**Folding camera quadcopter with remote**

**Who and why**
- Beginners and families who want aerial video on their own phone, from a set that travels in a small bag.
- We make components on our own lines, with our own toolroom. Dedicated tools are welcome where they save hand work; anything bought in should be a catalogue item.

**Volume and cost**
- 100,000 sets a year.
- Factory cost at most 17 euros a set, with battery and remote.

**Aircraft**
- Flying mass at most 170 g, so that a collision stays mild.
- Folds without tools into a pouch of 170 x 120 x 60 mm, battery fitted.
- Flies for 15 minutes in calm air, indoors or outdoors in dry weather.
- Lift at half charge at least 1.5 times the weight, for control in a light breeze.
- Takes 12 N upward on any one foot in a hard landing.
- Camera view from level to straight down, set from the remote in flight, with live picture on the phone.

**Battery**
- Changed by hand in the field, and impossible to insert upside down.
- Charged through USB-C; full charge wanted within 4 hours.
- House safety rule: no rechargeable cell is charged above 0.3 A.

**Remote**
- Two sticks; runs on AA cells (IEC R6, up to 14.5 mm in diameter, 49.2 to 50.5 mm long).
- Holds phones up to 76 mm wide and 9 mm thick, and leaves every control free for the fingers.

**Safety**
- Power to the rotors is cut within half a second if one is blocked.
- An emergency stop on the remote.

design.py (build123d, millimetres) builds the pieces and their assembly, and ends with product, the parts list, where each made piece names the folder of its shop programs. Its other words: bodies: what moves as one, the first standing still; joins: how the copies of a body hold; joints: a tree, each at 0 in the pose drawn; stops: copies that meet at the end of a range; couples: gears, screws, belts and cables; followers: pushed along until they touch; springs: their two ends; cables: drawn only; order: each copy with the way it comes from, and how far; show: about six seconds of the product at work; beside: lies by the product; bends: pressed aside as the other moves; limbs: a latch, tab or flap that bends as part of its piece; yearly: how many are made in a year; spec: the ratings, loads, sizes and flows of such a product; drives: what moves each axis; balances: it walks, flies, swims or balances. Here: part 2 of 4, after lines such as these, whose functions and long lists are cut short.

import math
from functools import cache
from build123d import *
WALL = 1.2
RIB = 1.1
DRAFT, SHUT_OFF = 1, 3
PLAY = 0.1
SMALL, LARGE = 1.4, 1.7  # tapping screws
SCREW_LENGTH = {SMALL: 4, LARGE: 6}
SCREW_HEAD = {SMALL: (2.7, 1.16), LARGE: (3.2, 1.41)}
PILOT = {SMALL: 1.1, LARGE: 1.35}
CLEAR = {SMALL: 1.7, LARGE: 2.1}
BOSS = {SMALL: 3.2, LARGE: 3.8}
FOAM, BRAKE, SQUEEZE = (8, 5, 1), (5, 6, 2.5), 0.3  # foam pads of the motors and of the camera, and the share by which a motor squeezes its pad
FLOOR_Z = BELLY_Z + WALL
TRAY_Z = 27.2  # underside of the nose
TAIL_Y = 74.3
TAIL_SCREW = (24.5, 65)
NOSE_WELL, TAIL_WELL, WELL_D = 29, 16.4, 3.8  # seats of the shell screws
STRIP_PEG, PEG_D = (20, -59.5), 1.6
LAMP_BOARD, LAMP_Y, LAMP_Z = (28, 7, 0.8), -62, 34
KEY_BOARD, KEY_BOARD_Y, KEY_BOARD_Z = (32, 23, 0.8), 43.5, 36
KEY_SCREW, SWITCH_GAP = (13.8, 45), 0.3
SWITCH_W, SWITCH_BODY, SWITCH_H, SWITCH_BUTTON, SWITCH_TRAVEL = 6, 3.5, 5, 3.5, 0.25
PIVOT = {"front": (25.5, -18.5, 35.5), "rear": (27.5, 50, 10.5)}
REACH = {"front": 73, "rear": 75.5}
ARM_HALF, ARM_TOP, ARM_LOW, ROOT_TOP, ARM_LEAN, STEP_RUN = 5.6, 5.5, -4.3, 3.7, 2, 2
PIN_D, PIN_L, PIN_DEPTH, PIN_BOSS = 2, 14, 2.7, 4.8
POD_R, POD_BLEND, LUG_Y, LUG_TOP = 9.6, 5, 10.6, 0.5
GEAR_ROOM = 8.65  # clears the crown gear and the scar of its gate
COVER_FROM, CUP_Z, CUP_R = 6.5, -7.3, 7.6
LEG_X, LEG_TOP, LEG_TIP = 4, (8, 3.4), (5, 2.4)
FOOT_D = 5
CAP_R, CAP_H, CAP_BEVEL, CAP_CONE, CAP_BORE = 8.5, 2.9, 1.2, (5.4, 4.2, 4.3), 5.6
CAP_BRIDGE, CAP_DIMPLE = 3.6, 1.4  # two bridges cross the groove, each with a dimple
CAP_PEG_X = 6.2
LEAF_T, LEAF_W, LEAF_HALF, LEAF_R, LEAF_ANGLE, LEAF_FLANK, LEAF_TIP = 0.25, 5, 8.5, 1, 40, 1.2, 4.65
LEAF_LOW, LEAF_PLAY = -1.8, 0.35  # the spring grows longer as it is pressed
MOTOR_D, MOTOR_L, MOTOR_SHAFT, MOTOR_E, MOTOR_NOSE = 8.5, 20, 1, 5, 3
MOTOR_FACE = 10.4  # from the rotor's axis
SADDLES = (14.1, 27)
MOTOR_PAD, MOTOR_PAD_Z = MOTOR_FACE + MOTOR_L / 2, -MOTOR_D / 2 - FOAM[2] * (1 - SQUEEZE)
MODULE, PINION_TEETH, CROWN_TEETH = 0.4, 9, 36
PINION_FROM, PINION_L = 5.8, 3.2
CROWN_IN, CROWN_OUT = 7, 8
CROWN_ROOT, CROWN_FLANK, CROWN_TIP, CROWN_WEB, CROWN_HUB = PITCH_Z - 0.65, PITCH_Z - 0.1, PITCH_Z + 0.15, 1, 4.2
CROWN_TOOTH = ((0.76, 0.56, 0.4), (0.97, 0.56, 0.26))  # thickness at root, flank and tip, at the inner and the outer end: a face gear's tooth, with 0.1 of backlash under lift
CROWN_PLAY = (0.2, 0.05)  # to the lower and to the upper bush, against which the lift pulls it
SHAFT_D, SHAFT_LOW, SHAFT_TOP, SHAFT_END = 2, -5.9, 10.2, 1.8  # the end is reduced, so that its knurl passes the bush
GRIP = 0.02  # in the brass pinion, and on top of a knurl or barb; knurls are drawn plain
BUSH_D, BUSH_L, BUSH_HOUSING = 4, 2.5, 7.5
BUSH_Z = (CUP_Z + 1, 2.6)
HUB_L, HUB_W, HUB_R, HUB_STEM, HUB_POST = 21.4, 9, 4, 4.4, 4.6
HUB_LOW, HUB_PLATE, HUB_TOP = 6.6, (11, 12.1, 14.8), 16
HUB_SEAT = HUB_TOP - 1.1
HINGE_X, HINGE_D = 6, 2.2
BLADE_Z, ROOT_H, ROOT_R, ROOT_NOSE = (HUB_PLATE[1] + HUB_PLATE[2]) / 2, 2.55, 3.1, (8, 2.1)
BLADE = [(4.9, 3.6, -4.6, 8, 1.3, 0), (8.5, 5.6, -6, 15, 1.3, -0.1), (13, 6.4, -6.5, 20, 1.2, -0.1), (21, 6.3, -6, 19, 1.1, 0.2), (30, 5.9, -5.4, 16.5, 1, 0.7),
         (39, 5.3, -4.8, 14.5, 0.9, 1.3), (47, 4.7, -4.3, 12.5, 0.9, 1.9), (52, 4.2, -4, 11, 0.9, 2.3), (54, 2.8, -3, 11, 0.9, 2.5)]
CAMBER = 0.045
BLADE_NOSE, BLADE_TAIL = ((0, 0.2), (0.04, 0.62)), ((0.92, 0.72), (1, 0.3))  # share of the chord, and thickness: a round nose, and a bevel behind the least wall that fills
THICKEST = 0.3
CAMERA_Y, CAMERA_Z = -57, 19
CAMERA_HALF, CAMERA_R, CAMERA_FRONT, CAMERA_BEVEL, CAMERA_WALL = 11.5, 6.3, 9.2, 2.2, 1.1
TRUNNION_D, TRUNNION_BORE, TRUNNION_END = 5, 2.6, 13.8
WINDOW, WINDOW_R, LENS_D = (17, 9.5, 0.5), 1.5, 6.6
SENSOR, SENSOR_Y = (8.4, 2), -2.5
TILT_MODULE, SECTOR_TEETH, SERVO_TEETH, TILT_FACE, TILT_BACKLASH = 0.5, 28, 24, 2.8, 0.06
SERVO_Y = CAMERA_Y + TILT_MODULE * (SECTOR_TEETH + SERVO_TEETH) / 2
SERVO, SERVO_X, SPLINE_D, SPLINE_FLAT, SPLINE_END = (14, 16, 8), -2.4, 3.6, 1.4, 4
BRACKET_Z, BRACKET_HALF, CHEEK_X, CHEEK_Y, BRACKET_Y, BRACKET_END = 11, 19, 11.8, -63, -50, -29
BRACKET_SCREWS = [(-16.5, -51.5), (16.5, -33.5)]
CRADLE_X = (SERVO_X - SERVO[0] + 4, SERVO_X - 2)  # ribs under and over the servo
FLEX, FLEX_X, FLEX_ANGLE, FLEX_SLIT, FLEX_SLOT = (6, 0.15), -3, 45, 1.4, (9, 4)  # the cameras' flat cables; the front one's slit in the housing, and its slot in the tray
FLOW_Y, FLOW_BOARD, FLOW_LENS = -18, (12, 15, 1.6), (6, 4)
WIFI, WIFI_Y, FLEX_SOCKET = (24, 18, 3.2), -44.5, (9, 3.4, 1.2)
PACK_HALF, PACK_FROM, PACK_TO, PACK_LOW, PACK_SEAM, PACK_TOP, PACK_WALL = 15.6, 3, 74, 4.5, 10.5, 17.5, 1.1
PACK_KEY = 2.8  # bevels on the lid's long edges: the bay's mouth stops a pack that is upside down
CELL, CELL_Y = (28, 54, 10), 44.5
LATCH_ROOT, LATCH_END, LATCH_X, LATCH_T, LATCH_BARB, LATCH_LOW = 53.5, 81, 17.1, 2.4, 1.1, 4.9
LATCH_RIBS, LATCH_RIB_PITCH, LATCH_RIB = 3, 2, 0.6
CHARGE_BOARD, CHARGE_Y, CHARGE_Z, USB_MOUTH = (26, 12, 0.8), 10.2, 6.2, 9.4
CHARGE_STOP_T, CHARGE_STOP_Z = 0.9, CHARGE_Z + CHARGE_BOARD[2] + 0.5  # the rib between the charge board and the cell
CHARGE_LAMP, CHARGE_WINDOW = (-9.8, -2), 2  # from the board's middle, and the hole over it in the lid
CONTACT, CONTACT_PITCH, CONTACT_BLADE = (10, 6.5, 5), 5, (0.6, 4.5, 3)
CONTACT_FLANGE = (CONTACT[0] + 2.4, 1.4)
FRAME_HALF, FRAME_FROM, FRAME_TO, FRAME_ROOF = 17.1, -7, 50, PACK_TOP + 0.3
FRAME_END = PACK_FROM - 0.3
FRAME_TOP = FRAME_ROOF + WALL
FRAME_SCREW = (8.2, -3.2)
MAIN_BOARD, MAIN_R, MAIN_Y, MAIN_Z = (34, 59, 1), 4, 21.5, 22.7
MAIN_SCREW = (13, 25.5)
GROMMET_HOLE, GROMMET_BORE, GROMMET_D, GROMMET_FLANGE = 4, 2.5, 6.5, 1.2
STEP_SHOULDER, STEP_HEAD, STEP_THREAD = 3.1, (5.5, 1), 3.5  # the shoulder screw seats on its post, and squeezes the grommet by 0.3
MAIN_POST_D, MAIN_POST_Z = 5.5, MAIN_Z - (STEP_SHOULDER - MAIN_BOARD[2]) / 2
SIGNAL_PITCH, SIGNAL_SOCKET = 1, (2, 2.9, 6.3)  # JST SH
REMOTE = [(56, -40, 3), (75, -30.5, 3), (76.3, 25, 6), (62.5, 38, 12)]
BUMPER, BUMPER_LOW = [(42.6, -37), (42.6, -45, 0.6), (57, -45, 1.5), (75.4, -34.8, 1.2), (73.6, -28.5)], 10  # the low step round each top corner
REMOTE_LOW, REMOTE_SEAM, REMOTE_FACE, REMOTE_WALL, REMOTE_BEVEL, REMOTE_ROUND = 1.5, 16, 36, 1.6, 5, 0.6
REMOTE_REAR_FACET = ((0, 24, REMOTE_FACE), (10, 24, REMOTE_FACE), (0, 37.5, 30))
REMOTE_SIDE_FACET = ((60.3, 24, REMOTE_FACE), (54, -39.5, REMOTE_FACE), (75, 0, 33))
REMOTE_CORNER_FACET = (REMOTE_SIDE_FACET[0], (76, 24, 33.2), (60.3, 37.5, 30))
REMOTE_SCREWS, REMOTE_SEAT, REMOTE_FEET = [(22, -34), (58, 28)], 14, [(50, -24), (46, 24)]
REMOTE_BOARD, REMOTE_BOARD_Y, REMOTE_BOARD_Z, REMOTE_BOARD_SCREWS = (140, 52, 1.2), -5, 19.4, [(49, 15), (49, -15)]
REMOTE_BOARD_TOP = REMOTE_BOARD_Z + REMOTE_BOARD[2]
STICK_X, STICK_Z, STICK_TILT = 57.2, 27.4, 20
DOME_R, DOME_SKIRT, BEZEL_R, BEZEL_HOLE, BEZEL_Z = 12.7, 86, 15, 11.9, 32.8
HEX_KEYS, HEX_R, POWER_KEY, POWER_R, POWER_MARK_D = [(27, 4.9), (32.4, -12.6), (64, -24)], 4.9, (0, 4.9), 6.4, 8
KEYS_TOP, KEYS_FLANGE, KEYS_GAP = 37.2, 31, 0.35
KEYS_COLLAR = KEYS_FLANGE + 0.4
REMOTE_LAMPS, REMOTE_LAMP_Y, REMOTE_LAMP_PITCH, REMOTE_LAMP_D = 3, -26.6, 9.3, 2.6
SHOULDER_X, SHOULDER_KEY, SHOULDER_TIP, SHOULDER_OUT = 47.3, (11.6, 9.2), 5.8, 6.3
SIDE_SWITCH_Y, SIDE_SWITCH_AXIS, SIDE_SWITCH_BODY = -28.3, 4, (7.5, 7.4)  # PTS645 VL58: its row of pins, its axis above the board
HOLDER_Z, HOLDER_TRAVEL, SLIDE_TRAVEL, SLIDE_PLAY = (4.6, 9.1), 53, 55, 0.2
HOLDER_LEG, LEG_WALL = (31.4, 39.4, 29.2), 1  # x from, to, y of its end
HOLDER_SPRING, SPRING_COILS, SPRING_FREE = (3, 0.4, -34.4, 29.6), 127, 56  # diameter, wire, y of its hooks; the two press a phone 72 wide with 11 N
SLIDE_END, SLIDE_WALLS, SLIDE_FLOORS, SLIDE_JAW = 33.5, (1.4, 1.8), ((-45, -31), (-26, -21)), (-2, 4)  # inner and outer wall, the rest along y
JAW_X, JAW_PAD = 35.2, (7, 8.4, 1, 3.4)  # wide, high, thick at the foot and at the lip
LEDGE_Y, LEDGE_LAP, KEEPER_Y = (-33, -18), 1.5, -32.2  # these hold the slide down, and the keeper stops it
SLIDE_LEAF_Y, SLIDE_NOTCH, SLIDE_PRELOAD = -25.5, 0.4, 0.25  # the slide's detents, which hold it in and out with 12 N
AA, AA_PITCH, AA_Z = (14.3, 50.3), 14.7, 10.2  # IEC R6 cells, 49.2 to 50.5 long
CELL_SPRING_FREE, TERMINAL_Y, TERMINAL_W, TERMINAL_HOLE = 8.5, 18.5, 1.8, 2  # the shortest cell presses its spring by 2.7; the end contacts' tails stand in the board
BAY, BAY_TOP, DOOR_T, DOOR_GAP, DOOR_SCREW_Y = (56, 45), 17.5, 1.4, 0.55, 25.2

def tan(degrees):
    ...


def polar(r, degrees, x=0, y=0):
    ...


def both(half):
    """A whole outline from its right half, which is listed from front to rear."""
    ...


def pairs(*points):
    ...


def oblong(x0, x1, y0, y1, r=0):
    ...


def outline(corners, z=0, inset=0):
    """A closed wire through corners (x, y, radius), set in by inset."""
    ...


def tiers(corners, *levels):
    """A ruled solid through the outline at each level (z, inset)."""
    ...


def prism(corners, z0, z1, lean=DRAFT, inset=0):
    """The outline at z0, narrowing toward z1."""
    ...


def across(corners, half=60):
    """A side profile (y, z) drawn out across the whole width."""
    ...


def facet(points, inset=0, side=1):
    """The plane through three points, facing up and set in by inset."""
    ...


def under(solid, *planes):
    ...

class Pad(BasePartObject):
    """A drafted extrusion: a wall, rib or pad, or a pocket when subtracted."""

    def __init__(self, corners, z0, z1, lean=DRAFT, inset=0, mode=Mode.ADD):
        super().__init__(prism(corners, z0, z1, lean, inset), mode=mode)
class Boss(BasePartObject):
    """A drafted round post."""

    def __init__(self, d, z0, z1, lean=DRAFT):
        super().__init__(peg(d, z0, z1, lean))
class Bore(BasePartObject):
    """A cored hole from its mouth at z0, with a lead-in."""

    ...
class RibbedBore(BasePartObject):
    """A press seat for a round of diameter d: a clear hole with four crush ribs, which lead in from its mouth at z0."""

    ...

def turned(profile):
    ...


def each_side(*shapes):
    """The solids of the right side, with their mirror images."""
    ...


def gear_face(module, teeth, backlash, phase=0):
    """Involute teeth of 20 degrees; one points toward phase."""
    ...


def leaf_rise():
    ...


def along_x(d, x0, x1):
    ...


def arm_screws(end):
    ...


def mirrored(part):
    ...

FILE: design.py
@cache
def arm_cover(end):
    """Closes the arm's channel, presses the motor into its saddles through a foam pad, and carries the lower bush but for the leg."""
    reach, low, inside = REACH[end], ARM_LOW - WALL, ARM_HALF - WALL - PLAY * 2
    with BuildPart() as cover:
        Pad(oblong(COVER_FROM, reach, -ARM_HALF, ARM_HALF), ARM_LOW, low, 10)
        Pad(oblong(reach - 1.8, reach + 1.8, -LUG_Y - 1.8, LUG_Y + 1.8, 1.6), ARM_LOW, low)
        with Locations((reach, 0)):
            add(turned([(0, CUP_Z), (CUP_R, CUP_Z), (POD_R - 0.1, low + 0.2), (POD_R, ARM_LOW), (0, ARM_LOW)]))
            if end == "rear":
                Boss(FOOT_D, CUP_Z, -PIVOT[end][2], 5)
                Bore(FOOT_D - 2.6, -PIVOT[end][2], CUP_Z, 2)
        if end == "front":
            x = reach + LEG_X
            sections = [outline(oblong(x - a / 2, x + a / 2, -b / 2, b / 2, 1), z) for (a, b), z in ((LEG_TOP, low), (LEG_TIP, -PIVOT[end][2]))]
            add(Solid.make_loft(sections, ruled=True))
        with Locations((reach, 0)):
            spigot = GEAR_ROOM - PLAY
            Boss(2 * spigot, ARM_LOW, ARM_LOW + 0.4, 10)  # centres the cover in the pod
            add(turned([(0, BUSH_Z[0] + PLAY), (CUP_R - 0.9, BUSH_Z[0] + PLAY), (spigot - RIB, low + 0.3), (spigot - RIB, ARM_LOW + 1), (0, ARM_LOW + 1)]), mode=Mode.SUBTRACT)
            Boss(BUSH_HOUSING, BUSH_Z[0] + BUSH_L - 0.2, BUSH_Z[0], -DRAFT)
            if end == "front":  # ribs over the leg's root
                for corners in (oblong(BUSH_HOUSING / 2 - 0.3, CUP_R, -RIB / 2, RIB / 2), oblong(LEG_X + 0.8, LEG_X + 0.8 + RIB, -5.9, 5.9)):
                    Pad(corners, ARM_LOW - 0.2, BUSH_Z[0], 0)
            RibbedBore(BUSH_D, BUSH_Z[0] + BUSH_L - 0.2, BUSH_Z[0])
        for back in SADDLES:
            Pad(oblong(reach - back - RIB / 2, reach - back + RIB / 2, -inside, inside), ARM_LOW, ARM_LOW + 1.7, 0)
        add(along_x(MOTOR_D + 3 * PLAY, reach - MOTOR_FACE - MOTOR_L - PLAY, reach - MOTOR_FACE + PLAY), mode=Mode.SUBTRACT)
        with Locations((reach - MOTOR_PAD, 0)):
            seat = oblong(-FOAM[0] / 2, FOAM[0] / 2, -FOAM[1] / 2, FOAM[1] / 2, 0.2)
            Pad(seat, low, MOTOR_PAD_Z - WALL, 20, -WALL - 0.2)
            Pad(seat, MOTOR_PAD_Z, ARM_LOW, -3, -0.2, mode=Mode.SUBTRACT)
        with Locations((COVER_FROM + 8, 0)), GridLocations(0, 2 * inside - RIB, 1, 2):
            Pad(oblong(-4, 4, -RIB / 2, RIB / 2), ARM_LOW, ARM_LOW + 1.5)
        with Locations(*arm_screws(end)):
            Bore(CLEAR[SMALL], low, ARM_LOW)
    return cover.part


def make_front_arm_cover():
    return arm_cover("front")


def make_rear_arm_cover():
    return arm_cover("rear")


def make_pod_cap():
    """The plated cap over the gear pod; it stands on z = 0."""
    foot, top, high = CAP_CONE
    with BuildPart() as cap:
        add(turned([(CAP_R, 0), (CAP_R - PLAY, CAP_H - CAP_BEVEL), (CAP_R - CAP_BEVEL, CAP_H), (foot + 1.2, CAP_H), (foot + 0.8, CAP_H - 0.4), (foot, CAP_H - 0.4), (top, high), (CAP_BORE / 2, high),
                    (CAP_BORE / 2, high - 1), (top - 0.6, high - 1), (foot - 0.5, CAP_H - 1.4), (CAP_R - 1.1, CAP_H - 1.4), (CAP_R - 1, 0)]))
        with PolarLocations(0, 2):
            Pad(oblong(top, CAP_R - CAP_BEVEL - 0.3, -CAP_BRIDGE / 2, CAP_BRIDGE / 2), CAP_H - 0.5, CAP_H)
        with GridLocations(2 * CAP_PEG_X, 0, 2, 1):
            Bore(CAP_DIMPLE, CAP_H, CAP_H - 0.4, 10)
            Boss(PEG_D, -WALL, CAP_H - 1.2, 0)
    return cap.part


def make_detent_spring():
    """A bridge with a nose toward +x, drawn free; its back lies on x = 0. Its ends rock loosely in their slots."""
    mid, turn = LEAF_R + LEAF_T / 2, math.radians(LEAF_ANGLE)
    flat = LEAF_HALF - 2 * mid * math.sin(turn) - LEAF_FLANK * math.cos(turn)
    with BuildPart() as spring:
        with BuildSketch():
            with BuildLine():
                run = Line((LEAF_T / 2, -LEAF_HALF), (LEAF_T / 2, flat - LEAF_HALF))
                for angle, length in ((-LEAF_ANGLE, LEAF_FLANK), (2 * LEAF_ANGLE, LEAF_FLANK), (-LEAF_ANGLE, flat)):
                    bend = JernArc(run @ 1, run % 1, mid, angle)
                    run = Line(bend @ 1, bend @ 1 + (bend % 1) * length)
            trace(line_width=LEAF_T)
        extrude(amount=LEAF_W, dir=(0, 0, 1))
    return spring.part


def make_motor_can():
    with BuildPart() as can:
        Boss(MOTOR_D, 0, -MOTOR_L, 0)
        fillet(can.edges().group_by(Axis.Z)[-1], 0.4)
        Boss(MOTOR_NOSE, 0, 0.5, 0)
        Bore(MOTOR_D - 1, -MOTOR_L, 0.4 - MOTOR_L)
        Bore(MOTOR_SHAFT + 0.06, 0.5, 2 - MOTOR_L)
    return can.part


def make_motor_shaft():
    with BuildPart() as shaft:
        Boss(MOTOR_SHAFT, MOTOR_E, 3 - MOTOR_L, 0)
        chamfer(shaft.edges().group_by(Axis.Z)[-1], 0.1)
    return shaft.part


def make_pinion():
    with BuildPart() as pinion:
        extrude(gear_face(MODULE, PINION_TEETH, 0.04), PINION_L, dir=(0, 0, 1))
        Bore(MOTOR_SHAFT - GRIP, 0, PINION_L)
    return pinion.part


def make_crown_gear():
    """The teeth stand up from the rim; a gap lies toward -x."""
    low = CROWN_ROOT - CROWN_WEB
    ends = [Plane.YZ.offset(r) * outline(both([(t / 2, z) for t, z in zip(tooth, (CROWN_ROOT, CROWN_FLANK, CROWN_TIP))])) for r, tooth in zip((CROWN_IN, CROWN_OUT - 0.05), CROWN_TOOTH)]
    with BuildPart() as gear:
        Boss(2 * CROWN_OUT, low, CROWN_ROOT, 0)
        Boss(CROWN_HUB, CROWN_ROOT, BUSH_Z[1] - CROWN_PLAY[1])
        Boss(CROWN_HUB - 0.4, low, BUSH_Z[0] + BUSH_L + CROWN_PLAY[0], 0)
        with PolarLocations(0, CROWN_TEETH, 180 / CROWN_TEETH):
            add(Solid.make_loft(ends, ruled=True))
        Bore(SHAFT_D - GRIP, BUSH_Z[1] - CROWN_PLAY[1], low - 1, lead=0.2)
    return gear.part


def shaft_profile():
    r, end, edge = SHAFT_D / 2, SHAFT_END / 2, 0.25
    return [(0, SHAFT_LOW), (r - edge, SHAFT_LOW), (r, SHAFT_LOW + edge), (r, HUB_LOW - edge), (end, HUB_LOW), (end, SHAFT_TOP - edge), (end - edge, SHAFT_TOP), (0, SHAFT_TOP)]


def make_rotor_shaft():
    """Knurled where the crown gear and the hub sit."""
    with BuildPart() as shaft:
        add(turned(shaft_profile()))
    return shaft.part


def make_bush():
    with BuildPart() as bush:
        Boss(BUSH_D, 0, BUSH_L, 0)
        chamfer(bush.edges().filter_by(GeomType.CIRCLE), 0.15)
        Bore(SHAFT_D + 0.04, 0, BUSH_L)
    return bush.part


# ================================================================ propellers
HUB_OUTLINE = oblong(-HUB_L / 2, HUB_L / 2, -HUB_W / 2, HUB_W / 2, HUB_R)
HUB_JOINT = HUB_SEAT - RIB  # where the cap's boss sits on the base's post


def make_hub_base():
    with BuildPart() as hub:
        Pad(HUB_OUTLINE, HUB_PLATE[1], HUB_PLATE[0], 3)
        Boss(HUB_STEM, HUB_PLATE[0], HUB_LOW)
        Boss(BOSS[SMALL] + 0.2, HUB_PLATE[1], HUB_JOINT)
        with GridLocations(2 * HINGE_X, 0, 2, 1):
            Boss(HINGE_D, HUB_PLATE[1], HUB_PLATE[2] + 0.35, 0)
        Bore(SHAFT_END - GRIP, HUB_LOW, SHAFT_TOP, lead=0.3)
        Bore(PILOT[SMALL], HUB_JOINT, SHAFT_TOP, lead=0.2)
    return hub.part


def make_hub_cap():
    with BuildPart() as cap:
        Pad(HUB_OUTLINE, HUB_PLATE[2], HUB_TOP, 3)
        Boss(HUB_POST, HUB_PLATE[2], HUB_JOINT)
        Bore(SCREW_HEAD[SMALL][0] + 0.2, HUB_TOP, HUB_SEAT)
        Bore(CLEAR[SMALL], HUB_SEAT, HUB_JOINT)
        with GridLocations(2 * HINGE_X, 0, 2, 1):
            Bore(HINGE_D + PLAY, HUB_PLATE[2], HUB_PLATE[2] + 0.5)  # steadies the pins
    return cap.part


def mean_line(row):
    """Leading edge, middle and trailing edge of a blade section."""
    x, lead, trail, pitch, _, rise = row
    arch = CAMBER * (lead - trail)
    return [Vector(x, y, rise + y * tan(pitch) + up) for y, up in ((lead, -arch), ((lead + trail) / 2 + 0.8, 0), (trail, -arch))]


def under_blade():
    """All below the blade's mean surface, which runs out level on every side: its mould's parting."""
    def section(lead, middle, trail, edge=Edge.make_three_point_arc):
        corners = [trail, *(Vector(trail.X, y, z) for y, z in ((-25, trail.Z), (-25, -20), (25, -20), (25, lead.Z))), lead]
        return Wire([edge(lead, middle, trail), *(Edge.make_line(a, b) for a, b in zip(corners, corners[1:]))])
    lines = [mean_line(row) for row in BLADE]
    level = lambda x: section(*(Vector(x, p.Y, 0) for p in lines[0]), edge=lambda a, _, b: Edge.make_line(a, b))
    root = Solid.make_loft([level(-20), level(ROOT_R), section(*lines[0])], ruled=True)
    return root + Solid.make_loft([section(*line) for line in lines]) + Solid.extrude(Face(section(*lines[-1])), (20, 0, 0))


@cache
def make_blade_ccw():
    """Turns counter-clockwise, seen from above: the leading edge is +y."""
    sections = []
    for row in BLADE:
        mean, heights = Edge.make_three_point_arc(*mean_line(row)), [*BLADE_NOSE, (THICKEST, row[4]), *BLADE_TAIL]
        top, low = ([mean @ at + Vector(0, 0, way * t / 2) for at, t in heights] for way in (1, -1))
        faces = [Edge.make_spline(side[:-1], parameters=[math.sqrt(at) for at, _ in heights[:-1]]) for side in (top, low)]
        sections.append(Wire([faces[0], *Wire.make_polygon([*top[-2:], *low[:-3:-1]], False).edges(), faces[1], Edge.make_line(low[0], top[0])]))
    with BuildPart() as blade:
        add(Solid.make_loft(sections))
        with BuildSketch(Plane.XY.offset(-ROOT_H / 2)):
            Circle(ROOT_R)
            with Locations((ROOT_NOSE[0], 0)):
                Circle(ROOT_NOSE[1])
            flank = math.degrees(math.acos((ROOT_R - ROOT_NOSE[1]) / ROOT_NOSE[0]))
            Polygon(polar(ROOT_R, -flank), polar(ROOT_NOSE[1], -flank, ROOT_NOSE[0]), polar(ROOT_NOSE[1], flank, ROOT_NOSE[0]), polar(ROOT_R, flank), align=None)
        extrude(amount=ROOT_H)
        Bore(HINGE_D + 1.5 * PLAY, -ROOT_H / 2, ROOT_H / 2, lead=0.2)
    return blade.part


def make_blade_cw():
    return mirrored(make_blade_ccw())


# ================================================================ camera: its origin lies on the tilt axis, the lens looks toward -y
CAMERA_SECTION = [(-CAMERA_FRONT, -CAMERA_R, 1.5), (CAMERA_R, -CAMERA_R, CAMERA_R - 0.05), (CAMERA_R, CAMERA_R, CAMERA_R - 0.05), (-CAMERA_FRONT, CAMERA_R, 1.5)]


def camera_mid_wall():
    return tiers(CAMERA_SECTION, (0, 0.5), (CAMERA_HALF - CAMERA_BEVEL - 0.2, 0.6), (CAMERA_HALF - 0.5, CAMERA_BEVEL + 0.3))


def lens_notch():
    return Solid.make_cylinder(LENS_D / 2 + PLAY, 2 * CAMERA_WALL, Plane.YZ.offset(-CAMERA_FRONT - 0.5))


def flex_slit():
    """Open toward the seam, in the left half."""
    slit = prism(oblong(CAMERA_R - 2, CAMERA_R + 1, -FLEX_SLIT / 2, FLEX_SLIT / 2), FLEX[0] / 2 - FLEX_X + 0.3, 0, -SHUT_OFF)
    return slit.rotate(Axis.Z, FLEX_ANGLE)


def laid_across(shape, side):
    laid = Plane.YZ * shape
    return laid if side > 0 else laid.mirror(Plane.YZ)


def camera_half(side):
    """A cup that is open toward x = 0, drawn along z and then laid along x."""
    section, knee = CAMERA_SECTION, CAMERA_HALF - CAMERA_BEVEL
    with BuildPart() as cup:
        add(tiers(section, (0, 0), (knee, knee * tan(0.6)), (CAMERA_HALF, CAMERA_BEVEL)))
        if side > 0:  # the tilt gear's teeth, whose roots stand clear of the round back
            teeth = Solid.extrude(gear_face(TILT_MODULE, SECTOR_TEETH, TILT_BACKLASH), (0, 0, TILT_FACE))
            add(teeth & prism([(0, 0), polar(15, -122), polar(15, -45), polar(15, 32)], 0, TILT_FACE, 0))
        Boss(TRUNNION_D, CAMERA_HALF, TRUNNION_END, 0)
        add(tiers(section, (0, CAMERA_WALL), (knee - 0.4, CAMERA_WALL + knee * tan(0.6)), (CAMERA_HALF - CAMERA_WALL, CAMERA_BEVEL + 0.5)), mode=Mode.SUBTRACT)
        Bore(TRUNNION_BORE, TRUNNION_END, knee)
        add(lens_notch(), mode=Mode.SUBTRACT)
        for way in (-1, 1):  # ribs with a slot for the sensor
            rib = oblong(SENSOR_Y - SENSOR[1] - 1.2, SENSOR_Y + RIB, way * (SENSOR[0] / 2 - 1.2), way * (CAMERA_R - 0.6))
            add(prism(rib, 0, CAMERA_HALF, -0.6) & camera_mid_wall())
        Pad(oblong(SENSOR_Y - SENSOR[1] - PLAY, SENSOR_Y, -SENSOR[0] / 2 - PLAY, SENSOR[0] / 2 + PLAY), SENSOR[0] / 2 + PLAY, 0, -0.6, mode=Mode.SUBTRACT)
        if side < 0:  # the cable's slit, and a tongue that sets the halves in line
            add(flex_slit(), mode=Mode.SUBTRACT)
            tongue = [polar(CAMERA_R - CAMERA_WALL - PLAY, a) for a in (-25, 0, 25)] + [polar(CAMERA_R - CAMERA_WALL - PLAY - RIB, a) for a in (25, 0, -25)]
            Pad(tongue, -1.2, 0, 0)
            add(prism([polar(CAMERA_R - 0.7, a) for a in (-25, 0, 25)] + tongue[3:], 0, CAMERA_HALF, -0.6) & camera_mid_wall())
    with BuildPart() as half:
        add(laid_across(cup.part, side))
    return half.part


def make_camera_right():
    return camera_half(1)


def make_camera_left():
    return camera_half(-1)


def make_camera_window():
    with BuildPart() as window:
        with BuildSketch():
            RectangleRounded(*WINDOW[:2], WINDOW_R)
        extrude(amount=WINDOW[2])
    return window.part


def make_camera_module():
    """The sensor's back lies on z = 0, the lens looks along +z."""
    with BuildPart() as module:
        Box(SENSOR[0], SENSOR[0], SENSOR[1], align=(Align.CENTER, Align.CENTER, Align.MIN))
        Boss(LENS_D - 0.8, SENSOR[1], CAMERA_FRONT + SENSOR_Y - 0.3, 0)
        Bore(3, CAMERA_FRONT + SENSOR_Y - 0.3, CAMERA_FRONT + SENSOR_Y - 0.8, 45)
    return module.part


BRACKET = both([(CHEEK_X, BRACKET_Y, 0.8), (CHEEK_X, CHEEK_Y, 1.4), (BRACKET_HALF, CHEEK_Y, 3), (BRACKET_HALF, BRACKET_END, 3)])


def bracket_skin(inset=0):
    return tiers(BRACKET, (TRAY_Z + bool(inset), inset), (BRACKET_Z + 1 + inset / 2, inset + 0.2), (BRACKET_Z + inset, 1.2 + inset / 2))


def bracket_notches():
    """Bearings of the camera, and the way for the gears."""
    r, low = TRUNNION_D / 2, CAMERA_Z - (TRUNNION_D + PLAY) / 2
    bearing = across([(CAMERA_Y - r + 0.05, low, r), (CAMERA_Y + r - 0.05, low, r), (CAMERA_Y + r + 0.5, TRAY_Z + 1), (CAMERA_Y - r - 0.5, TRAY_Z + 1)], TRUNNION_END + 0.3)
    return [bearing, prism(oblong(-0.6, TILT_FACE + 0.6, BRACKET_Y - 2, BRACKET_Y + 2), BRACKET_Z + 2.5, TRAY_Z + 1, -SHUT_OFF)]


def make_camera_bracket():
    x0, y0, z0 = SERVO_X - SERVO[0], SERVO_Y - SERVO[2] / 2, CAMERA_Z - SERVO[2] / 2
    with BuildPart() as bracket:
        add(bracket_skin())
        add(bracket_skin(CAMERA_WALL), mode=Mode.SUBTRACT)
        add(bracket_notches(), mode=Mode.SUBTRACT)
        for x in CRADLE_X:  # the servo's cradle, with a stop at each end
            Pad(oblong(x - RIB / 2, x + RIB / 2, BRACKET_Y + 0.6, BRACKET_END - 0.6), z0 + 3, BRACKET_Z + 0.8, -0.6)
        Pad(oblong(0.7 - BRACKET_HALF, SERVO_X + 1.6, y0 + 10 - RIB / 2, y0 + 10 + RIB / 2), z0 + 3, BRACKET_Z + 0.9, -0.6)
        add(tiers(oblong(x0, SERVO_X, y0, y0 + SERVO[1]), (z0, -PLAY / 2), (z0 + 2.5, -PLAY / 2), (z0 + 3, -0.4)), mode=Mode.SUBTRACT)
        with Locations(*BRACKET_SCREWS):
            Boss(BOSS[LARGE] - 0.2, TRAY_Z, BRACKET_Z + 0.9, -0.6)
            Bore(PILOT[LARGE], TRAY_Z, TRAY_Z - 9, lead=0.3)
    return bracket.part


SERVO_GEAR_Z, SERVO_FACE = 0.2 - SERVO_X, TILT_FACE - 0.4


def make_servo_case():
    """A case without lugs. The output stands on the origin and points along +z."""
    high, long, wide = SERVO
    with BuildPart() as case:
        Pad(oblong(-wide / 2, long - wide / 2, -wide / 2, wide / 2, 0.6), 0, -high, 0)
        Boss(wide - 2, 0, 1, 0)
        Bore(SPLINE_D + PLAY, 1, -3)
    return case.part


def make_servo_output():
    with BuildPart() as output:
        Boss(SPLINE_D, -2.9, SPLINE_END, 0)
        Pad(oblong(SPLINE_FLAT, 3, -2, 2), 1.2, SPLINE_END, 0, mode=Mode.SUBTRACT)
        Bore(PILOT[SMALL], SPLINE_END, 0)
    return output.part


def make_servo_gear():
    with BuildPart() as gear:
        extrude(gear_face(TILT_MODULE, SERVO_TEETH, TILT_BACKLASH, 180 / SERVO_TEETH), SERVO_FACE, dir=(0, 0, 1))
        Boss(SPLINE_D + 2.2, 0, -1, 0)
        with BuildSketch(Plane.XY.offset(-1)):
            Circle((SPLINE_D + PLAY) / 2)
            with Locations((SPLINE_FLAT + 1, 0)):
                Rectangle(2, 4, mode=Mode.SUBTRACT)
        extrude(amount=1 + SPLINE_END - SERVO_GEAR_Z, mode=Mode.SUBTRACT)
        Bore(CLEAR[SMALL], SERVO_FACE, 0)
    return gear.part


def make_flow_camera():
    """Its board's lower face lies on z = 0; the lens looks down, and lies off the middle, so that the board fits one way only."""
    with BuildPart() as camera:
        with Locations((0, -FLOW_BOARD[0] / 2)):
            Box(*FLOW_BOARD, align=(Align.CENTER, Align.MIN, Align.MIN))
        Boss(FLOW_LENS[0], 0, -FLOW_LENS[1], 0)
        Bore(3, -FLOW_LENS[1], 0.5 - FLOW_LENS[1], 45)
    return camera.part


def make_video_module():
    with BuildPart() as module:
        Pad(oblong(-WIFI[0] / 2, WIFI[0] / 2, -WIFI[1] / 2, WIFI[1] / 2, 1), 0, 1.4, 0)
        Pad(oblong(-6, 6, -4.5, 4.5), 1.4, WIFI[2], 0)
        with Locations((FLEX_X, 0, 1.4)), GridLocations(0, WIFI[1] - FLEX_SOCKET[1], 1, 2):  # sockets of the cameras' flat cables
            Box(*FLEX_SOCKET, align=(Align.CENTER, Align.CENTER, Align.MIN))
    return module.part


# ================================================================ battery module
PACK = oblong(-PACK_HALF, PACK_HALF, PACK_FROM, PACK_TO, 2)


def usb_notch():
    return prism(oblong(-USB_MOUTH / 2, USB_MOUTH / 2, PACK_FROM - 1, PACK_FROM + 2), CHARGE_Z + CHARGE_BOARD[2] - 0.2, PACK_SEAM + 1, -SHUT_OFF)


def contact_notch():
    return prism(oblong(-CONTACT[0] / 2 - PLAY, CONTACT[0] / 2 + PLAY, PACK_FROM - 1, PACK_FROM + 2), PACK_SEAM + CONTACT[2], PACK_SEAM - 1, -SHUT_OFF)


def latch(side):
    """A pinch lever with a ribbed tab, and a barb that leads in at 15 degrees and catches behind the tail's wall; 3.6 N free it."""
    out, catch = LATCH_X + LATCH_T, TAIL_Y - WALL - 1.2
    ribs = [(out + x, LATCH_END - k * LATCH_RIB_PITCH - y) for k in reversed(range(LATCH_RIBS)) for x, y in ((0, 1.4), (LATCH_RIB, 1), (LATCH_RIB, 0.2), (0, 0))]
    plan = [(PACK_HALF - 0.5, LATCH_ROOT - 1.5), (out, LATCH_ROOT - 0.5, 1), (out, catch - 5), (out + LATCH_BARB, catch - 1), (out + LATCH_BARB, catch), (out, catch), *ribs,
            (LATCH_X, LATCH_END, 0.6), (LATCH_X, LATCH_ROOT + 1.5, 0.6), (PACK_HALF - 0.5, LATCH_ROOT + 1.5)]
    return [(side * c[0], *c[1:]) for c in plan]


def lid_skin(inset=0):
    bevel = ((PACK_HALF - PACK_KEY, 0, PACK_TOP), (PACK_HALF - PACK_KEY, 50, PACK_TOP), (PACK_HALF, 0, PACK_TOP - PACK_KEY))
    return under(prism(PACK, PACK_SEAM, PACK_TOP - inset, inset=inset), facet(bevel, inset), facet(bevel, inset, -1))


def make_battery_tray():
    inside = PACK_HALF - PACK_WALL
    with BuildPart() as tray:
        Pad(PACK, PACK_SEAM, PACK_LOW)
        for side in (-1, 1):
            Pad(latch(side), PACK_SEAM, LATCH_LOW, 0.6)
        Pad(PACK, PACK_SEAM, PACK_LOW + PACK_WALL, inset=PACK_WALL, mode=Mode.SUBTRACT)
        add(usb_notch(), mode=Mode.SUBTRACT)
        for side in (-1, 1):  # tongues that set the lid in line, and ledges for the charge board
            Pad(oblong(side * (inside - 1.1), side * (inside - PLAY), CHARGE_Y - 3, CHARGE_Y + 3), PACK_SEAM + 1.2, PACK_LOW + 0.8, -0.6)
            Pad(oblong(side * (inside - 0.5), side * (inside + 0.4), CHARGE_Y - 3, CHARGE_Y + 3), PACK_SEAM, PACK_LOW + 0.8, 0)
            Pad(oblong(side * (CHARGE_BOARD[0] / 2 - 1), side * (inside - 0.8), CHARGE_Y - 4.5, CHARGE_Y + 4.5), CHARGE_Z, PACK_LOW + 0.8, 0)
        stop = CHARGE_Y + CHARGE_BOARD[1] / 2 + 2 * PLAY  # takes the push of the USB plug, and keeps the board's edge off the cell
        Pad(oblong(-inside - 0.4, inside + 0.4, stop, stop + CHARGE_STOP_T), CHARGE_STOP_Z, PACK_LOW + 0.8, -DRAFT)
        Pad(oblong(-8, 8, PACK_TO - PACK_WALL - 1.1, PACK_TO - PACK_WALL - PLAY), PACK_SEAM + 1.2, PACK_LOW + 0.8, -0.6)
        Pad(oblong(-8, 8, PACK_TO - PACK_WALL - 0.5, PACK_TO - 0.6), PACK_SEAM, PACK_LOW + 0.8, 0)
    return tray.part


def make_battery_lid():
    with BuildPart() as lid:
        add(lid_skin())
        add([lid_skin(PACK_WALL), contact_notch()], mode=Mode.SUBTRACT)
        with Locations((CHARGE_LAMP[0], CHARGE_Y + CHARGE_LAMP[1])):
            Bore(CHARGE_WINDOW, PACK_TOP, PACK_TOP - PACK_WALL, lead=0.3)
        back = PACK_FROM + CONTACT[1]  # the socket's seat and back stop
        with GridLocations(CONTACT[0] - 3, 0, 2, 1):
            Pad(oblong(-RIB / 2, RIB / 2, PACK_FROM + 0.6, back + 0.5), PACK_SEAM + CONTACT[2], PACK_TOP - 0.8, 0)
        Pad(oblong(-CONTACT[0] / 2, CONTACT[0] / 2, back, back + RIB), PACK_SEAM + CONTACT[2] - 1.2, PACK_TOP - 0.8, 0)
    return lid.part


def make_cell():
    with BuildPart() as cell:
        Box(*CELL, align=(Align.CENTER, Align.CENTER, Align.MIN))
        fillet(cell.edges().filter_by(Axis.Y), 2.5)
    return cell.part


def make_battery_socket():
    """Its mouth lies on y = 0; its flange stands behind the lid's wall."""
    with BuildPart() as socket:
        Box(*CONTACT, align=(Align.CENTER, Align.MIN, Align.CENTER))
        with Locations((0, PACK_WALL + 0.2)):
            Box(*CONTACT_FLANGE, CONTACT[2], align=(Align.CENTER, Align.MIN, Align.CENTER))
        with GridLocations(CONTACT_PITCH, 0, 2, 1):
            Box(CONTACT_BLADE[0], CONTACT_BLADE[1] + 0.5, CONTACT_BLADE[2] + 0.6, align=(Align.CENTER, Align.MIN, Align.CENTER), mode=Mode.SUBTRACT)
    return socket.part


def make_battery_plug():
    """Two blades toward +y; its waist sits in the frame's end wall, whose inner face is y = 0."""
    with BuildPart() as plug:
        Box(CONTACT[0], WALL + 0.4, CONTACT[2], align=(Align.CENTER, Align.MAX, Align.CENTER))
        with Locations((0, -WALL - 0.4)):
            Box(*CONTACT_FLANGE, CONTACT[2], align=(Align.CENTER, Align.MAX, Align.CENTER))
        with GridLocations(CONTACT_PITCH, 0, 2, 1):
            Box(*CONTACT_BLADE, align=(Align.CENTER, Align.MIN, Align.CENTER))
    return plug.part


def main_screws():
    return [(x, MAIN_Y + way * y) for x, y in pairs(MAIN_SCREW) for way in (-1, 1)]


def plug_notch():
    return prism(oblong(-CONTACT[0] / 2 - PLAY, CONTACT[0] / 2 + PLAY, FRAME_END - 2, FRAME_END + 1), PACK_SEAM + CONTACT[2], FLOOR_Z - 1, -DRAFT)

def make_frame():
    """The battery's tunnel, with the main board's posts on its roof; the tail's screws clamp its ears between the shells."""
    foot, (x, y) = FLOOR_Z + 1.2, TAIL_SCREW
    roof_plan = [(FRAME_HALF + 0.2, FRAME_FROM, 3), (FRAME_HALF + 0.2, FRAME_TO + 2, 1), (x + 2.6, y - 2.5, 2), (x + 2.6, y + 2.6, 2.4), (FRAME_HALF - 2, y + 2.6, 2), (FRAME_HALF - 5, FRAME_TO + 2, 2)]
    with BuildPart() as frame:
        Pad(oblong(-FRAME_HALF, FRAME_HALF, FRAME_END - WALL, FRAME_TO), FRAME_ROOF + PLAY, foot, 0.6)
        Pad(oblong(-FRAME_HALF + WALL, FRAME_HALF - WALL, FRAME_END, FRAME_TO + 1), FRAME_ROOF + PLAY, foot, -0.6, mode=Mode.SUBTRACT)
        add(plug_notch(), mode=Mode.SUBTRACT)
        half, back = CONTACT_FLANGE[0] / 2 + PLAY, FRAME_END - WALL - CONTACT_FLANGE[1] - 0.3  # cheeks behind the plug's flange take the battery's push
        cheek = [(4.4, back - RIB), (half + RIB, back - RIB), (half + RIB, FRAME_END - 0.6), (half, FRAME_END - 0.6), (half, back), (4.4, back)]
        add(each_side(prism(cheek, FRAME_ROOF + PLAY, PACK_SEAM + 0.3, 0.6)))
        Pad(both(roof_plan), FRAME_ROOF, FRAME_TOP)
        with Locations(*pairs(FRAME_SCREW, TAIL_SCREW)):
            Bore(CLEAR[LARGE], FRAME_ROOF, FRAME_TOP)
        with Locations(*main_screws()):
            Boss(MAIN_POST_D, FRAME_TOP, MAIN_POST_Z)
            Bore(PILOT[LARGE], MAIN_POST_Z, FRAME_ROOF, lead=0.2)
        with Locations((0, MAIN_Y + 4)), GridLocations(14, 20, 2, 2):  # cooling air for the board
            Pad(oblong(-5, 5, -8, 8, 2), FRAME_ROOF, FRAME_TOP, -3, mode=Mode.SUBTRACT)
        Pad(oblong(-4.5, 4.5, FRAME_FROM - 2, FRAME_FROM + 4, 0.8), FRAME_ROOF, FRAME_TOP, 0, mode=Mode.SUBTRACT)  # way for the battery leads
    return frame.part


# ================================================================ boards and small bought parts
def bare_board(size, holes=(), d=0, r=1):
    with BuildPart() as board:
        with BuildSketch():
            RectangleRounded(*size[:2], r)
            if holes:
                with Locations(*holes):
                    Circle(d / 2, mode=Mode.SUBTRACT)
        extrude(amount=size[2])
    return board.part


MAIN_HOLES = [(x, y - MAIN_Y) for x, y in main_screws()]
KEY_HOLES = [(x, y - KEY_BOARD_Y) for x, y in pairs(KEY_SCREW)]


def make_main_board():
    return bare_board(MAIN_BOARD, MAIN_HOLES, GROMMET_HOLE, MAIN_R)


def make_key_board():
    return bare_board(KEY_BOARD, KEY_HOLES, CLEAR[SMALL], 2)


def make_lamp_board():
    return bare_board(LAMP_BOARD)


def make_charge_board():
    return bare_board(CHARGE_BOARD)


def make_connector(size):
    """A keyed socket with its plug in it."""
    x, y, high = size
    with BuildPart() as connector:
        Box(x, y, high - 1.2, align=(Align.CENTER, Align.CENTER, Align.MIN))
        Box(x - 0.8, y - 0.8, high, align=(Align.CENTER, Align.CENTER, Align.MIN))
    return connector.part


def make_signal_connector(poles):
    return make_connector((SIGNAL_SOCKET[0] + (poles - 1) * SIGNAL_PITCH + 1, *SIGNAL_SOCKET[1:]))


def make_switch_body():
    with BuildPart() as body:
        Box(SWITCH_W, SWITCH_W, SWITCH_BODY, align=(Align.CENTER, Align.CENTER, Align.MIN))
        with GridLocations(7.5, 4.5, 2, 2):
            Box(1.5, 0.7, 0.3, align=(Align.CENTER, Align.CENTER, Align.MIN))
        Bore(SWITCH_BUTTON + PLAY, SWITCH_BODY, 1.5 - SWITCH_TRAVEL)
    return body.part


def make_switch_button():
    with BuildPart() as button:
        Boss(SWITCH_BUTTON, 1.5, SWITCH_H, 0)
    return button.part


def make_foam_pad(size):
    with BuildPart() as pad:
        Box(*size, align=(Align.CENTER, Align.CENTER, Align.MIN))
    return pad.part


def make_grommet():
    """Its groove begins on z = 0."""
    panel = MAIN_BOARD[2]
    with BuildPart() as grommet:
        for z0, z1 in ((0, -GROMMET_FLANGE), (panel, panel + GROMMET_FLANGE)):
            Boss(GROMMET_D, z0, z1, 0)
        fillet(grommet.edges().filter_by(GeomType.CIRCLE), 0.4 * GROMMET_FLANGE)
        Boss(GROMMET_HOLE, 0, panel, 0)
        Bore(GROMMET_BORE, -GROMMET_FLANGE, panel + GROMMET_FLANGE)
    return grommet.part


def make_shoulder_screw():
    """Its shoulder seats on z = 0."""
    r, shank, head, top = LARGE / 2, (GROMMET_BORE - PLAY) / 2, STEP_HEAD[0] / 2, STEP_SHOULDER + STEP_HEAD[1]
    with BuildPart() as screw:
        add(turned([(0, -STEP_THREAD), (r - 0.3, -STEP_THREAD), (r, 0.5 - STEP_THREAD), (r, 0), (shank, 0), (shank, STEP_SHOULDER), (head, STEP_SHOULDER), (head, top, 0.5), (0, top)]))
        with Locations((0, 0, top)), PolarLocations(0, 2, 0, 180):
            Box(2, 0.4, 1.4, mode=Mode.SUBTRACT)
    return screw.part


def make_pin():
    with BuildPart() as pin:
        Boss(PIN_D, 0, PIN_L, 0)
        chamfer(pin.edges().filter_by(GeomType.CIRCLE), 0.2)
    return pin.part


def make_screw(d):
    (head, high), long = SCREW_HEAD[d], SCREW_LENGTH[d]
    with BuildPart() as screw:
        add(turned([(0, -long), (0.15, -long), (d / 2, 0.8 * d - long), (d / 2, 0), (head / 2, 0), (head / 2, 0.58 * high), (0.35 * head, high), (0, high)]))
        with Locations((0, 0, high)):
            Box(0.55 * head, 0.12 * head, high, mode=Mode.SUBTRACT)
            Box(0.12 * head, 0.55 * head, high, mode=Mode.SUBTRACT)
    return screw.part


# ================================================================ remote
REMOTE_TOP_EDGE = REMOTE[0][1]
SIDE_SWITCH_Z = REMOTE_BOARD_TOP + SIDE_SWITCH_AXIS
SHOULDER_LOW, SHOULDER_TOP = (SIDE_SWITCH_Z + way * (SHOULDER_KEY[1] / 2 + 0.2) for way in (-1, 1))
HOLDER_BACK, JAW_TOP, HOOK_POST = REMOTE_TOP_EDGE - 0.05, REMOTE_BOARD_Z - 0.4, 1.8
SPRING_WAY = (HOLDER_LEG[0] + LEG_WALL, HOLDER_LEG[0] + LEG_WALL + HOLDER_SPRING[0] + 2 * SLIDE_PLAY)
SPRING_X, SPRING_Z = sum(SPRING_WAY) / 2, HOLDER_Z[0] + HOLDER_SPRING[0] / 2 + 0.3
HOOK_WEB, HOOK_SEAT = 1.4, SPRING_Z + HOLDER_SPRING[1] / 2  # a web backs each post down to here, and the spring's hook lies against its edge
HOLDER_STOP = ((SPRING_WAY[1] + HOLDER_LEG[1]) / 2, SLIDE_FLOORS[0][1] + HOLDER_TRAVEL + SCREW_HEAD[SMALL][0] / 2 + PLAY)  # the head of a screw meets the slide's first floor
SLIDE_X = (HOLDER_LEG[0] - SLIDE_PLAY - SLIDE_WALLS[0], HOLDER_LEG[1] + SLIDE_PLAY + SLIDE_WALLS[1])
SLIDE_Z = (HOLDER_Z[0] - SLIDE_PLAY - WALL, HOLDER_Z[1] + SLIDE_PLAY + RIB)
SLIDE_LEAF = (SLIDE_X[1] - SLIDE_NOTCH - SLIDE_PRELOAD + leaf_rise() + LEAF_T, SLIDE_LEAF_Y, SLIDE_Z[1] - LEAF_W)  # the foot of the detent spring's back
LEDGE_X, LEDGE_Z = (SLIDE_X[0] - 0.3, SLIDE_X[0] + LEDGE_LAP), SLIDE_Z[1] + PLAY
CELL_PLATE, CONTACT_T = 1, 0.4  # over its pip, and the strip itself
CELL_SPRING = BAY[0] - AA[1] - CELL_PLATE
TERMINALS, BRIDGE_LUGS = ([(side * (BAY[0] - CELL_PLATE) / 2, side * y) for side in (1, -1)] for y in (TERMINAL_Y, -AA_PITCH / 2))  # plus, then minus
LUG_W = 3


def hexagon(r, corner=0.6):
    return [(*polar(r, 60 * k), corner) for k in range(6)]


@cache
def remote_face_skin(inset=0):
    facets = [facet(REMOTE_REAR_FACET, inset), *(facet(points, inset, side) for points in (REMOTE_SIDE_FACET, REMOTE_CORNER_FACET) for side in (-1, 1))]
    with BuildPart() as skin:
        add(under(prism(both(REMOTE), REMOTE_SEAM - bool(inset), REMOTE_FACE - inset, 1.5, inset), *facets))
        if not inset:
            walls = [edge for face in skin.faces() if abs(face.normal_at().Z) < 0.1 for edge in face.edges()]
            fillet([edge for edge in walls if edge.bounding_box().min.Z > REMOTE_SEAM + 1], REMOTE_ROUND)
    return skin.part


def face_notches():
    """For the shoulder keys, and for the clamp's jaws."""
    ways = ((SHOULDER_X, SHOULDER_KEY[0] / 2 + 0.2, SHOULDER_TOP), (JAW_X, JAW_PAD[0] / 2 + 0.3, JAW_TOP + 0.4))
    return each_side(*(prism(oblong(x - half, x + half, REMOTE_TOP_EDGE - 0.6, REMOTE_TOP_EDGE + 3), top, REMOTE_SEAM - 1, -SHUT_OFF) for x, half, top in ways))


def make_remote_face():
    with BuildPart() as fittings:  # inside
        with Locations(*pairs((STICK_X, 0))):
            add(turned([(0, BEZEL_Z - 1.2), (BEZEL_HOLE + 1.4, BEZEL_Z - 1.2), (BEZEL_R + 1.6, REMOTE_FACE), (0, REMOTE_FACE)]))
        with Locations(*pairs(*HEX_KEYS)):
            Pad(hexagon(HEX_R + KEYS_GAP + 1.3), KEYS_COLLAR, REMOTE_FACE, -DRAFT)
        with Locations(POWER_KEY):
            Boss(2 * (POWER_R + KEYS_GAP + 1.1), KEYS_COLLAR, REMOTE_FACE, -DRAFT)
        with Locations(*pairs(*REMOTE_SCREWS)):
            Boss(BOSS[LARGE], REMOTE_SEAT + WALL, REMOTE_FACE, -0.6)
            Bore(PILOT[LARGE], REMOTE_SEAT + WALL, REMOTE_SEAT + WALL + 8, lead=0.3)
        add(remote_face_skin(REMOTE_WALL / 2), mode=Mode.INTERSECT)
    with BuildPart() as holes:
        with Locations(*pairs((STICK_X, 0))):
            add(turned([(0, BEZEL_Z - 2), (BEZEL_HOLE + 0.9, BEZEL_Z - 2), (BEZEL_HOLE, BEZEL_Z - 0.2), (BEZEL_HOLE + PLAY, BEZEL_Z + 0.4), (BEZEL_R, REMOTE_FACE), (0, REMOTE_FACE)]))
        with Locations(*pairs(*HEX_KEYS)):
            Pad(hexagon(HEX_R + KEYS_GAP), KEYS_COLLAR, REMOTE_FACE, -DRAFT)
        with Locations(POWER_KEY):
            Boss(2 * (POWER_R + KEYS_GAP), KEYS_COLLAR, REMOTE_FACE, -DRAFT)
        with Locations((0, REMOTE_LAMP_Y)), GridLocations(REMOTE_LAMP_PITCH, 0, REMOTE_LAMPS, 1):
            Boss(REMOTE_LAMP_D, REMOTE_FACE - 2, REMOTE_FACE, 0)
    with BuildPart() as face:
        add(remote_face_skin())
        add([remote_face_skin(REMOTE_WALL), *face_notches()], mode=Mode.SUBTRACT)
        x, web = JAW_X + JAW_PAD[0] / 2 + 0.6, SLIDE_LEAF[0] + RIB  # the keeper stops the slide, and its web keeps the detent spring down
        keeper = [(x, REMOTE_TOP_EDGE + 1), (x + RIB, REMOTE_TOP_EDGE + 1), (x + RIB, KEEPER_Y - RIB), (web, KEEPER_Y - RIB), (web, KEEPER_Y), (x, KEEPER_Y)]
        add(each_side(prism(keeper, SLIDE_Z[1] + SLIDE_PLAY, REMOTE_FACE - REMOTE_WALL + 0.2, -0.6)))
        add(fittings.part)
        add(holes.part, mode=Mode.SUBTRACT)
    return face.part


def bay_room(inset=0):
    """The cell bay and its door's recess, which open downward; a negative inset gives their walls."""
    with BuildPart() as room:
        Pad(oblong(-BAY[0] / 2, BAY[0] / 2, -BAY[1] / 2, BAY[1] / 2, 0.5), BAY_TOP - inset, REMOTE_LOW, -0.6, inset)
        Pad(DOOR, REMOTE_LOW + DOOR_T - inset, REMOTE_LOW, -DRAFT, inset - DOOR_GAP)
    return room.part


DOOR = oblong(0.2 - BAY[0] / 2, BAY[0] / 2 - 0.2, -DOOR_SCREW_Y - 3, DOOR_SCREW_Y + 3, 2)


@cache
def remote_back_skin(inset=0):
    foot, knee = REMOTE_LOW + inset, REMOTE_LOW + REMOTE_BEVEL + 0.4 * inset
    at_knee, top = inset + (REMOTE_SEAM - knee) * tan(DRAFT), REMOTE_SEAM + bool(inset)
    return tiers(both(REMOTE), (foot, at_knee + 0.6 * (knee - foot)), (knee, at_knee), (top, inset))


def holder_notches():
    return each_side(prism(oblong(SLIDE_X[0] - SLIDE_PLAY, SLIDE_X[1] + SLIDE_PLAY, REMOTE_TOP_EDGE - 0.2, REMOTE_TOP_EDGE + 4.4), SLIDE_Z[0] - PLAY, REMOTE_SEAM + 1, -SHUT_OFF))


def ledge_windows():
    """Openings in the floor, through which the mould forms the ledges."""
    (x0, x1), (y0, y1) = LEDGE_X, LEDGE_Y
    return each_side(prism(oblong(x0 - 2, x1 + PLAY, y0 - PLAY, y1 + PLAY), LEDGE_Z, REMOTE_LOW - 0.5, -SHUT_OFF) & prism(oblong(x0, x1 + 2, y0 - 2, y1 + 2), LEDGE_Z, REMOTE_LOW - 0.5, -0.6))


def make_remote_back():
    floor = REMOTE_LOW + REMOTE_WALL - 0.2
    with BuildPart() as fittings:  # of the right side
        with Locations(*REMOTE_SCREWS):
            Boss(WELL_D + 2 * RIB, REMOTE_SEAT + WALL, floor, -0.6)
        with Locations(*REMOTE_BOARD_SCREWS):
            Boss(BOSS[LARGE], REMOTE_BOARD_Z, floor, -0.6)
            Bore(PILOT[LARGE], REMOTE_BOARD_Z, REMOTE_BOARD_Z - 10, 0.6, 0.3)
        Pad(oblong(8, 8 + RIB, -16, 16), BAY_TOP + 1, REMOTE_BOARD_Z)  # bears the board under the keys
        Pad(oblong(LEDGE_X[0] - REMOTE_WALL, LEDGE_X[0] + 0.2, *LEDGE_Y), LEDGE_Z + PLAY, floor, -0.6)  # the ledge that takes the phone's moment, and the slide's stop
        Pad(oblong(LEDGE_X[0] - REMOTE_WALL, LEDGE_X[1], *LEDGE_Y), LEDGE_Z, LEDGE_Z + 1.8, 0)
        Pad(oblong(JAW_X - RIB / 2, JAW_X + RIB / 2, SLIDE_END + 0.05, SLIDE_END + 4), SLIDE_Z[1] - 2, floor, -0.6)
        x, y, z = SLIDE_LEAF
        for way in (-1, 1):  # posts for the detent spring, which also guide the slide
            tip = y + way * (LEAF_HALF + LEAF_PLAY)
            Pad(oblong(SLIDE_X[1] + SLIDE_PLAY, x + WALL, tip - way * 1.4, tip + way * RIB), z + LEAF_W, floor, -0.6)
            Pad(oblong(SLIDE_X[1] - 1, x, tip - way * 2, tip), z, z + LEAF_W + 1, -0.6, mode=Mode.SUBTRACT)
        for y in (-14, 16):  # set the face's walls in line
            x = REMOTE[1][0] + (REMOTE[2][0] - REMOTE[1][0]) * (y - REMOTE[1][1]) / (REMOTE[2][1] - REMOTE[1][1]) - REMOTE_WALL
            Pad(oblong(x - 3, x - 0.2, y, y + 1.4), REMOTE_SEAM + 1.5, floor, -0.6)
            Pad(oblong(x - 0.6, x + 0.5, y + PLAY, y + 1.4 - PLAY), REMOTE_SEAM - 0.3, floor, -0.6)
        for y, way in ((REMOTE_TOP_EDGE + REMOTE_WALL, 1), (REMOTE[-1][1] - REMOTE_WALL, -1)):
            Pad(oblong(12, 13.4, y + way * 0.2, y + way * 3), REMOTE_SEAM + 1.5, floor, -0.6)
            Pad(oblong(12 + PLAY, 13.4 - PLAY, y - way * 0.5, y + way * 0.6), REMOTE_SEAM - 0.3, floor, -0.6)
        add(remote_back_skin(REMOTE_WALL / 2) + prism(both(REMOTE), REMOTE_SEAM, REMOTE_FACE), mode=Mode.INTERSECT)
        with Locations(*REMOTE_FEET):
            Boss(4, REMOTE_LOW + 0.2, 0, 20)
        sill = oblong(BUMPER[0][0] + PLAY, SHOULDER_X + SHOULDER_KEY[0] / 2 + 0.7, REMOTE_TOP_EDGE, REMOTE_TOP_EDGE + REMOTE_WALL)  # closes the face's notch under the shoulder key
        Pad(sill, REMOTE_SEAM, SHOULDER_LOW, SHUT_OFF)
    with BuildPart() as bumper:
        Pad(BUMPER, REMOTE_SEAM, BUMPER_LOW)
        Pad(BUMPER, REMOTE_SEAM - REMOTE_WALL, BUMPER_LOW, -DRAFT, REMOTE_WALL, mode=Mode.SUBTRACT)
    with BuildPart() as back:
        add([remote_back_skin(), *each_side(bumper.part)])
        add([remote_back_skin(REMOTE_WALL), *holder_notches()], mode=Mode.SUBTRACT)
        Pad(oblong(-BAY[0] / 2, BAY[0] / 2, -BAY[1] / 2, BAY[1] / 2, 0.5), BAY_TOP + WALL, floor, -0.6, -WALL)
        Pad(DOOR, REMOTE_LOW + DOOR_T + WALL, floor, -DRAFT, -WALL - DOOR_GAP)
        with GridLocations(0, 2 * DOOR_SCREW_Y, 1, 2):
            Boss(BOSS[LARGE], REMOTE_LOW + 8, floor, -0.6)
        add(each_side(fittings.part))
        add([bay_room(), *ledge_windows()], mode=Mode.SUBTRACT)
        with GridLocations(0, 2 * DOOR_SCREW_Y, 1, 2):
            Bore(PILOT[LARGE], REMOTE_LOW + DOOR_T, REMOTE_LOW + 7, lead=0.3)
        with Locations(*TERMINALS, *BRIDGE_LUGS):
            Pad(oblong(-CELL_PLATE / 2, CELL_PLATE / 2, -LUG_W / 2, LUG_W / 2), BAY_TOP, BAY_TOP + WALL, 0, mode=Mode.SUBTRACT)
        with Locations(*pairs(*REMOTE_SCREWS)):
            Bore(WELL_D, REMOTE_SEAT, REMOTE_LOW, -0.6)
            Bore(CLEAR[LARGE], REMOTE_SEAT, REMOTE_SEAM)
    return back.part


def make_cell_door():
    with BuildPart() as door:
        Pad(DOOR, REMOTE_LOW, REMOTE_LOW + DOOR_T)
        with GridLocations(0, AA_PITCH, 1, 2):  # keep the cells apart
            Pad(oblong(-15, 15, -WALL / 2, WALL / 2), REMOTE_LOW + DOOR_T, REMOTE_LOW + DOOR_T + 2.8)
        with GridLocations(0, 2 * DOOR_SCREW_Y, 1, 2):
            Bore(CLEAR[LARGE], REMOTE_LOW, REMOTE_LOW + DOOR_T)
    return door.part


def make_aa_cell():
    d, long = AA
    with BuildPart() as cell:
        add(turned([(0, 0), (d / 2 - 0.4, 0), (d / 2, 0.5), (d / 2, long - 1.7), (d / 2 - 0.4, long - 1.2), (2.55, long - 1.2), (2.55, long), (0, long)]))
    return cell.part


def make_cell_contact(poles, spring_y=None):
    """A plate with a barbed lug, against the wall x = 0; an end contact has a solder tail."""
    poles_y, lug = [AA_PITCH * (k - (poles - 1) / 2) for k in range(poles)], (TERMINAL_Y - AA_PITCH) * (poles == 1)
    half, roof_z = 4 + poles_y[-1], BAY_TOP - AA_Z
    with BuildPart() as contact:
        Pad(oblong(-CONTACT_T, 0, -half, max(half, lug + LUG_W)), -4, roof_z, 0)
        Pad(oblong(-CELL_PLATE, 0, lug - LUG_W / 2 - GRIP, lug + LUG_W / 2 + GRIP), roof_z, roof_z + WALL - PLAY, 0)
        if poles == 1:
            Pad(oblong((-CELL_PLATE - CONTACT_T) / 2, (CONTACT_T - CELL_PLATE) / 2, lug - TERMINAL_W / 2, lug + TERMINAL_W / 2), roof_z, REMOTE_BOARD_TOP + 1.5 - AA_Z, 0)
        for y in poles_y:
            seat, high = Plane((0, y, 0), z_dir=(-1, 0, 0)), CELL_SPRING + 0.3 if y == spring_y else CELL_PLATE
            add(Solid.make_cone(3.5, 2, high, seat))
            add(Solid.make_cone(3.5 - CONTACT_T, 2 - CONTACT_T, high - CONTACT_T, seat), mode=Mode.SUBTRACT)
    return contact.part


def key_stem(top, foot=SWITCH_BODY + SWITCH_TRAVEL + 0.2, seat=SWITCH_H):
    """A tube from the key down onto its switch's button."""
    with BuildPart(mode=Mode.PRIVATE) as stem:
        add(turned([(1.4, foot), (3, foot), (3 + (top - foot) * tan(0.6), top), (1.2, top), (1.4, seat)]))
        RibbedBore(SWITCH_BUTTON, foot, seat)
    return stem.part


def make_hex_key():
    """Its origin is its switch's."""
    flange, top = KEYS_FLANGE - REMOTE_BOARD_TOP, KEYS_TOP - REMOTE_BOARD_TOP
    with BuildPart() as key:
        add(tiers(hexagon(HEX_R), (flange - RIB, 0), (top - 0.4, 0.1), (top, 0.5)))
        Pad(hexagon(HEX_R + 1.2), flange - RIB, flange)
        Bore(SWITCH_BUTTON + 0.4, flange - RIB, top - WALL)
        add(key_stem(top - WALL))
    return key.part
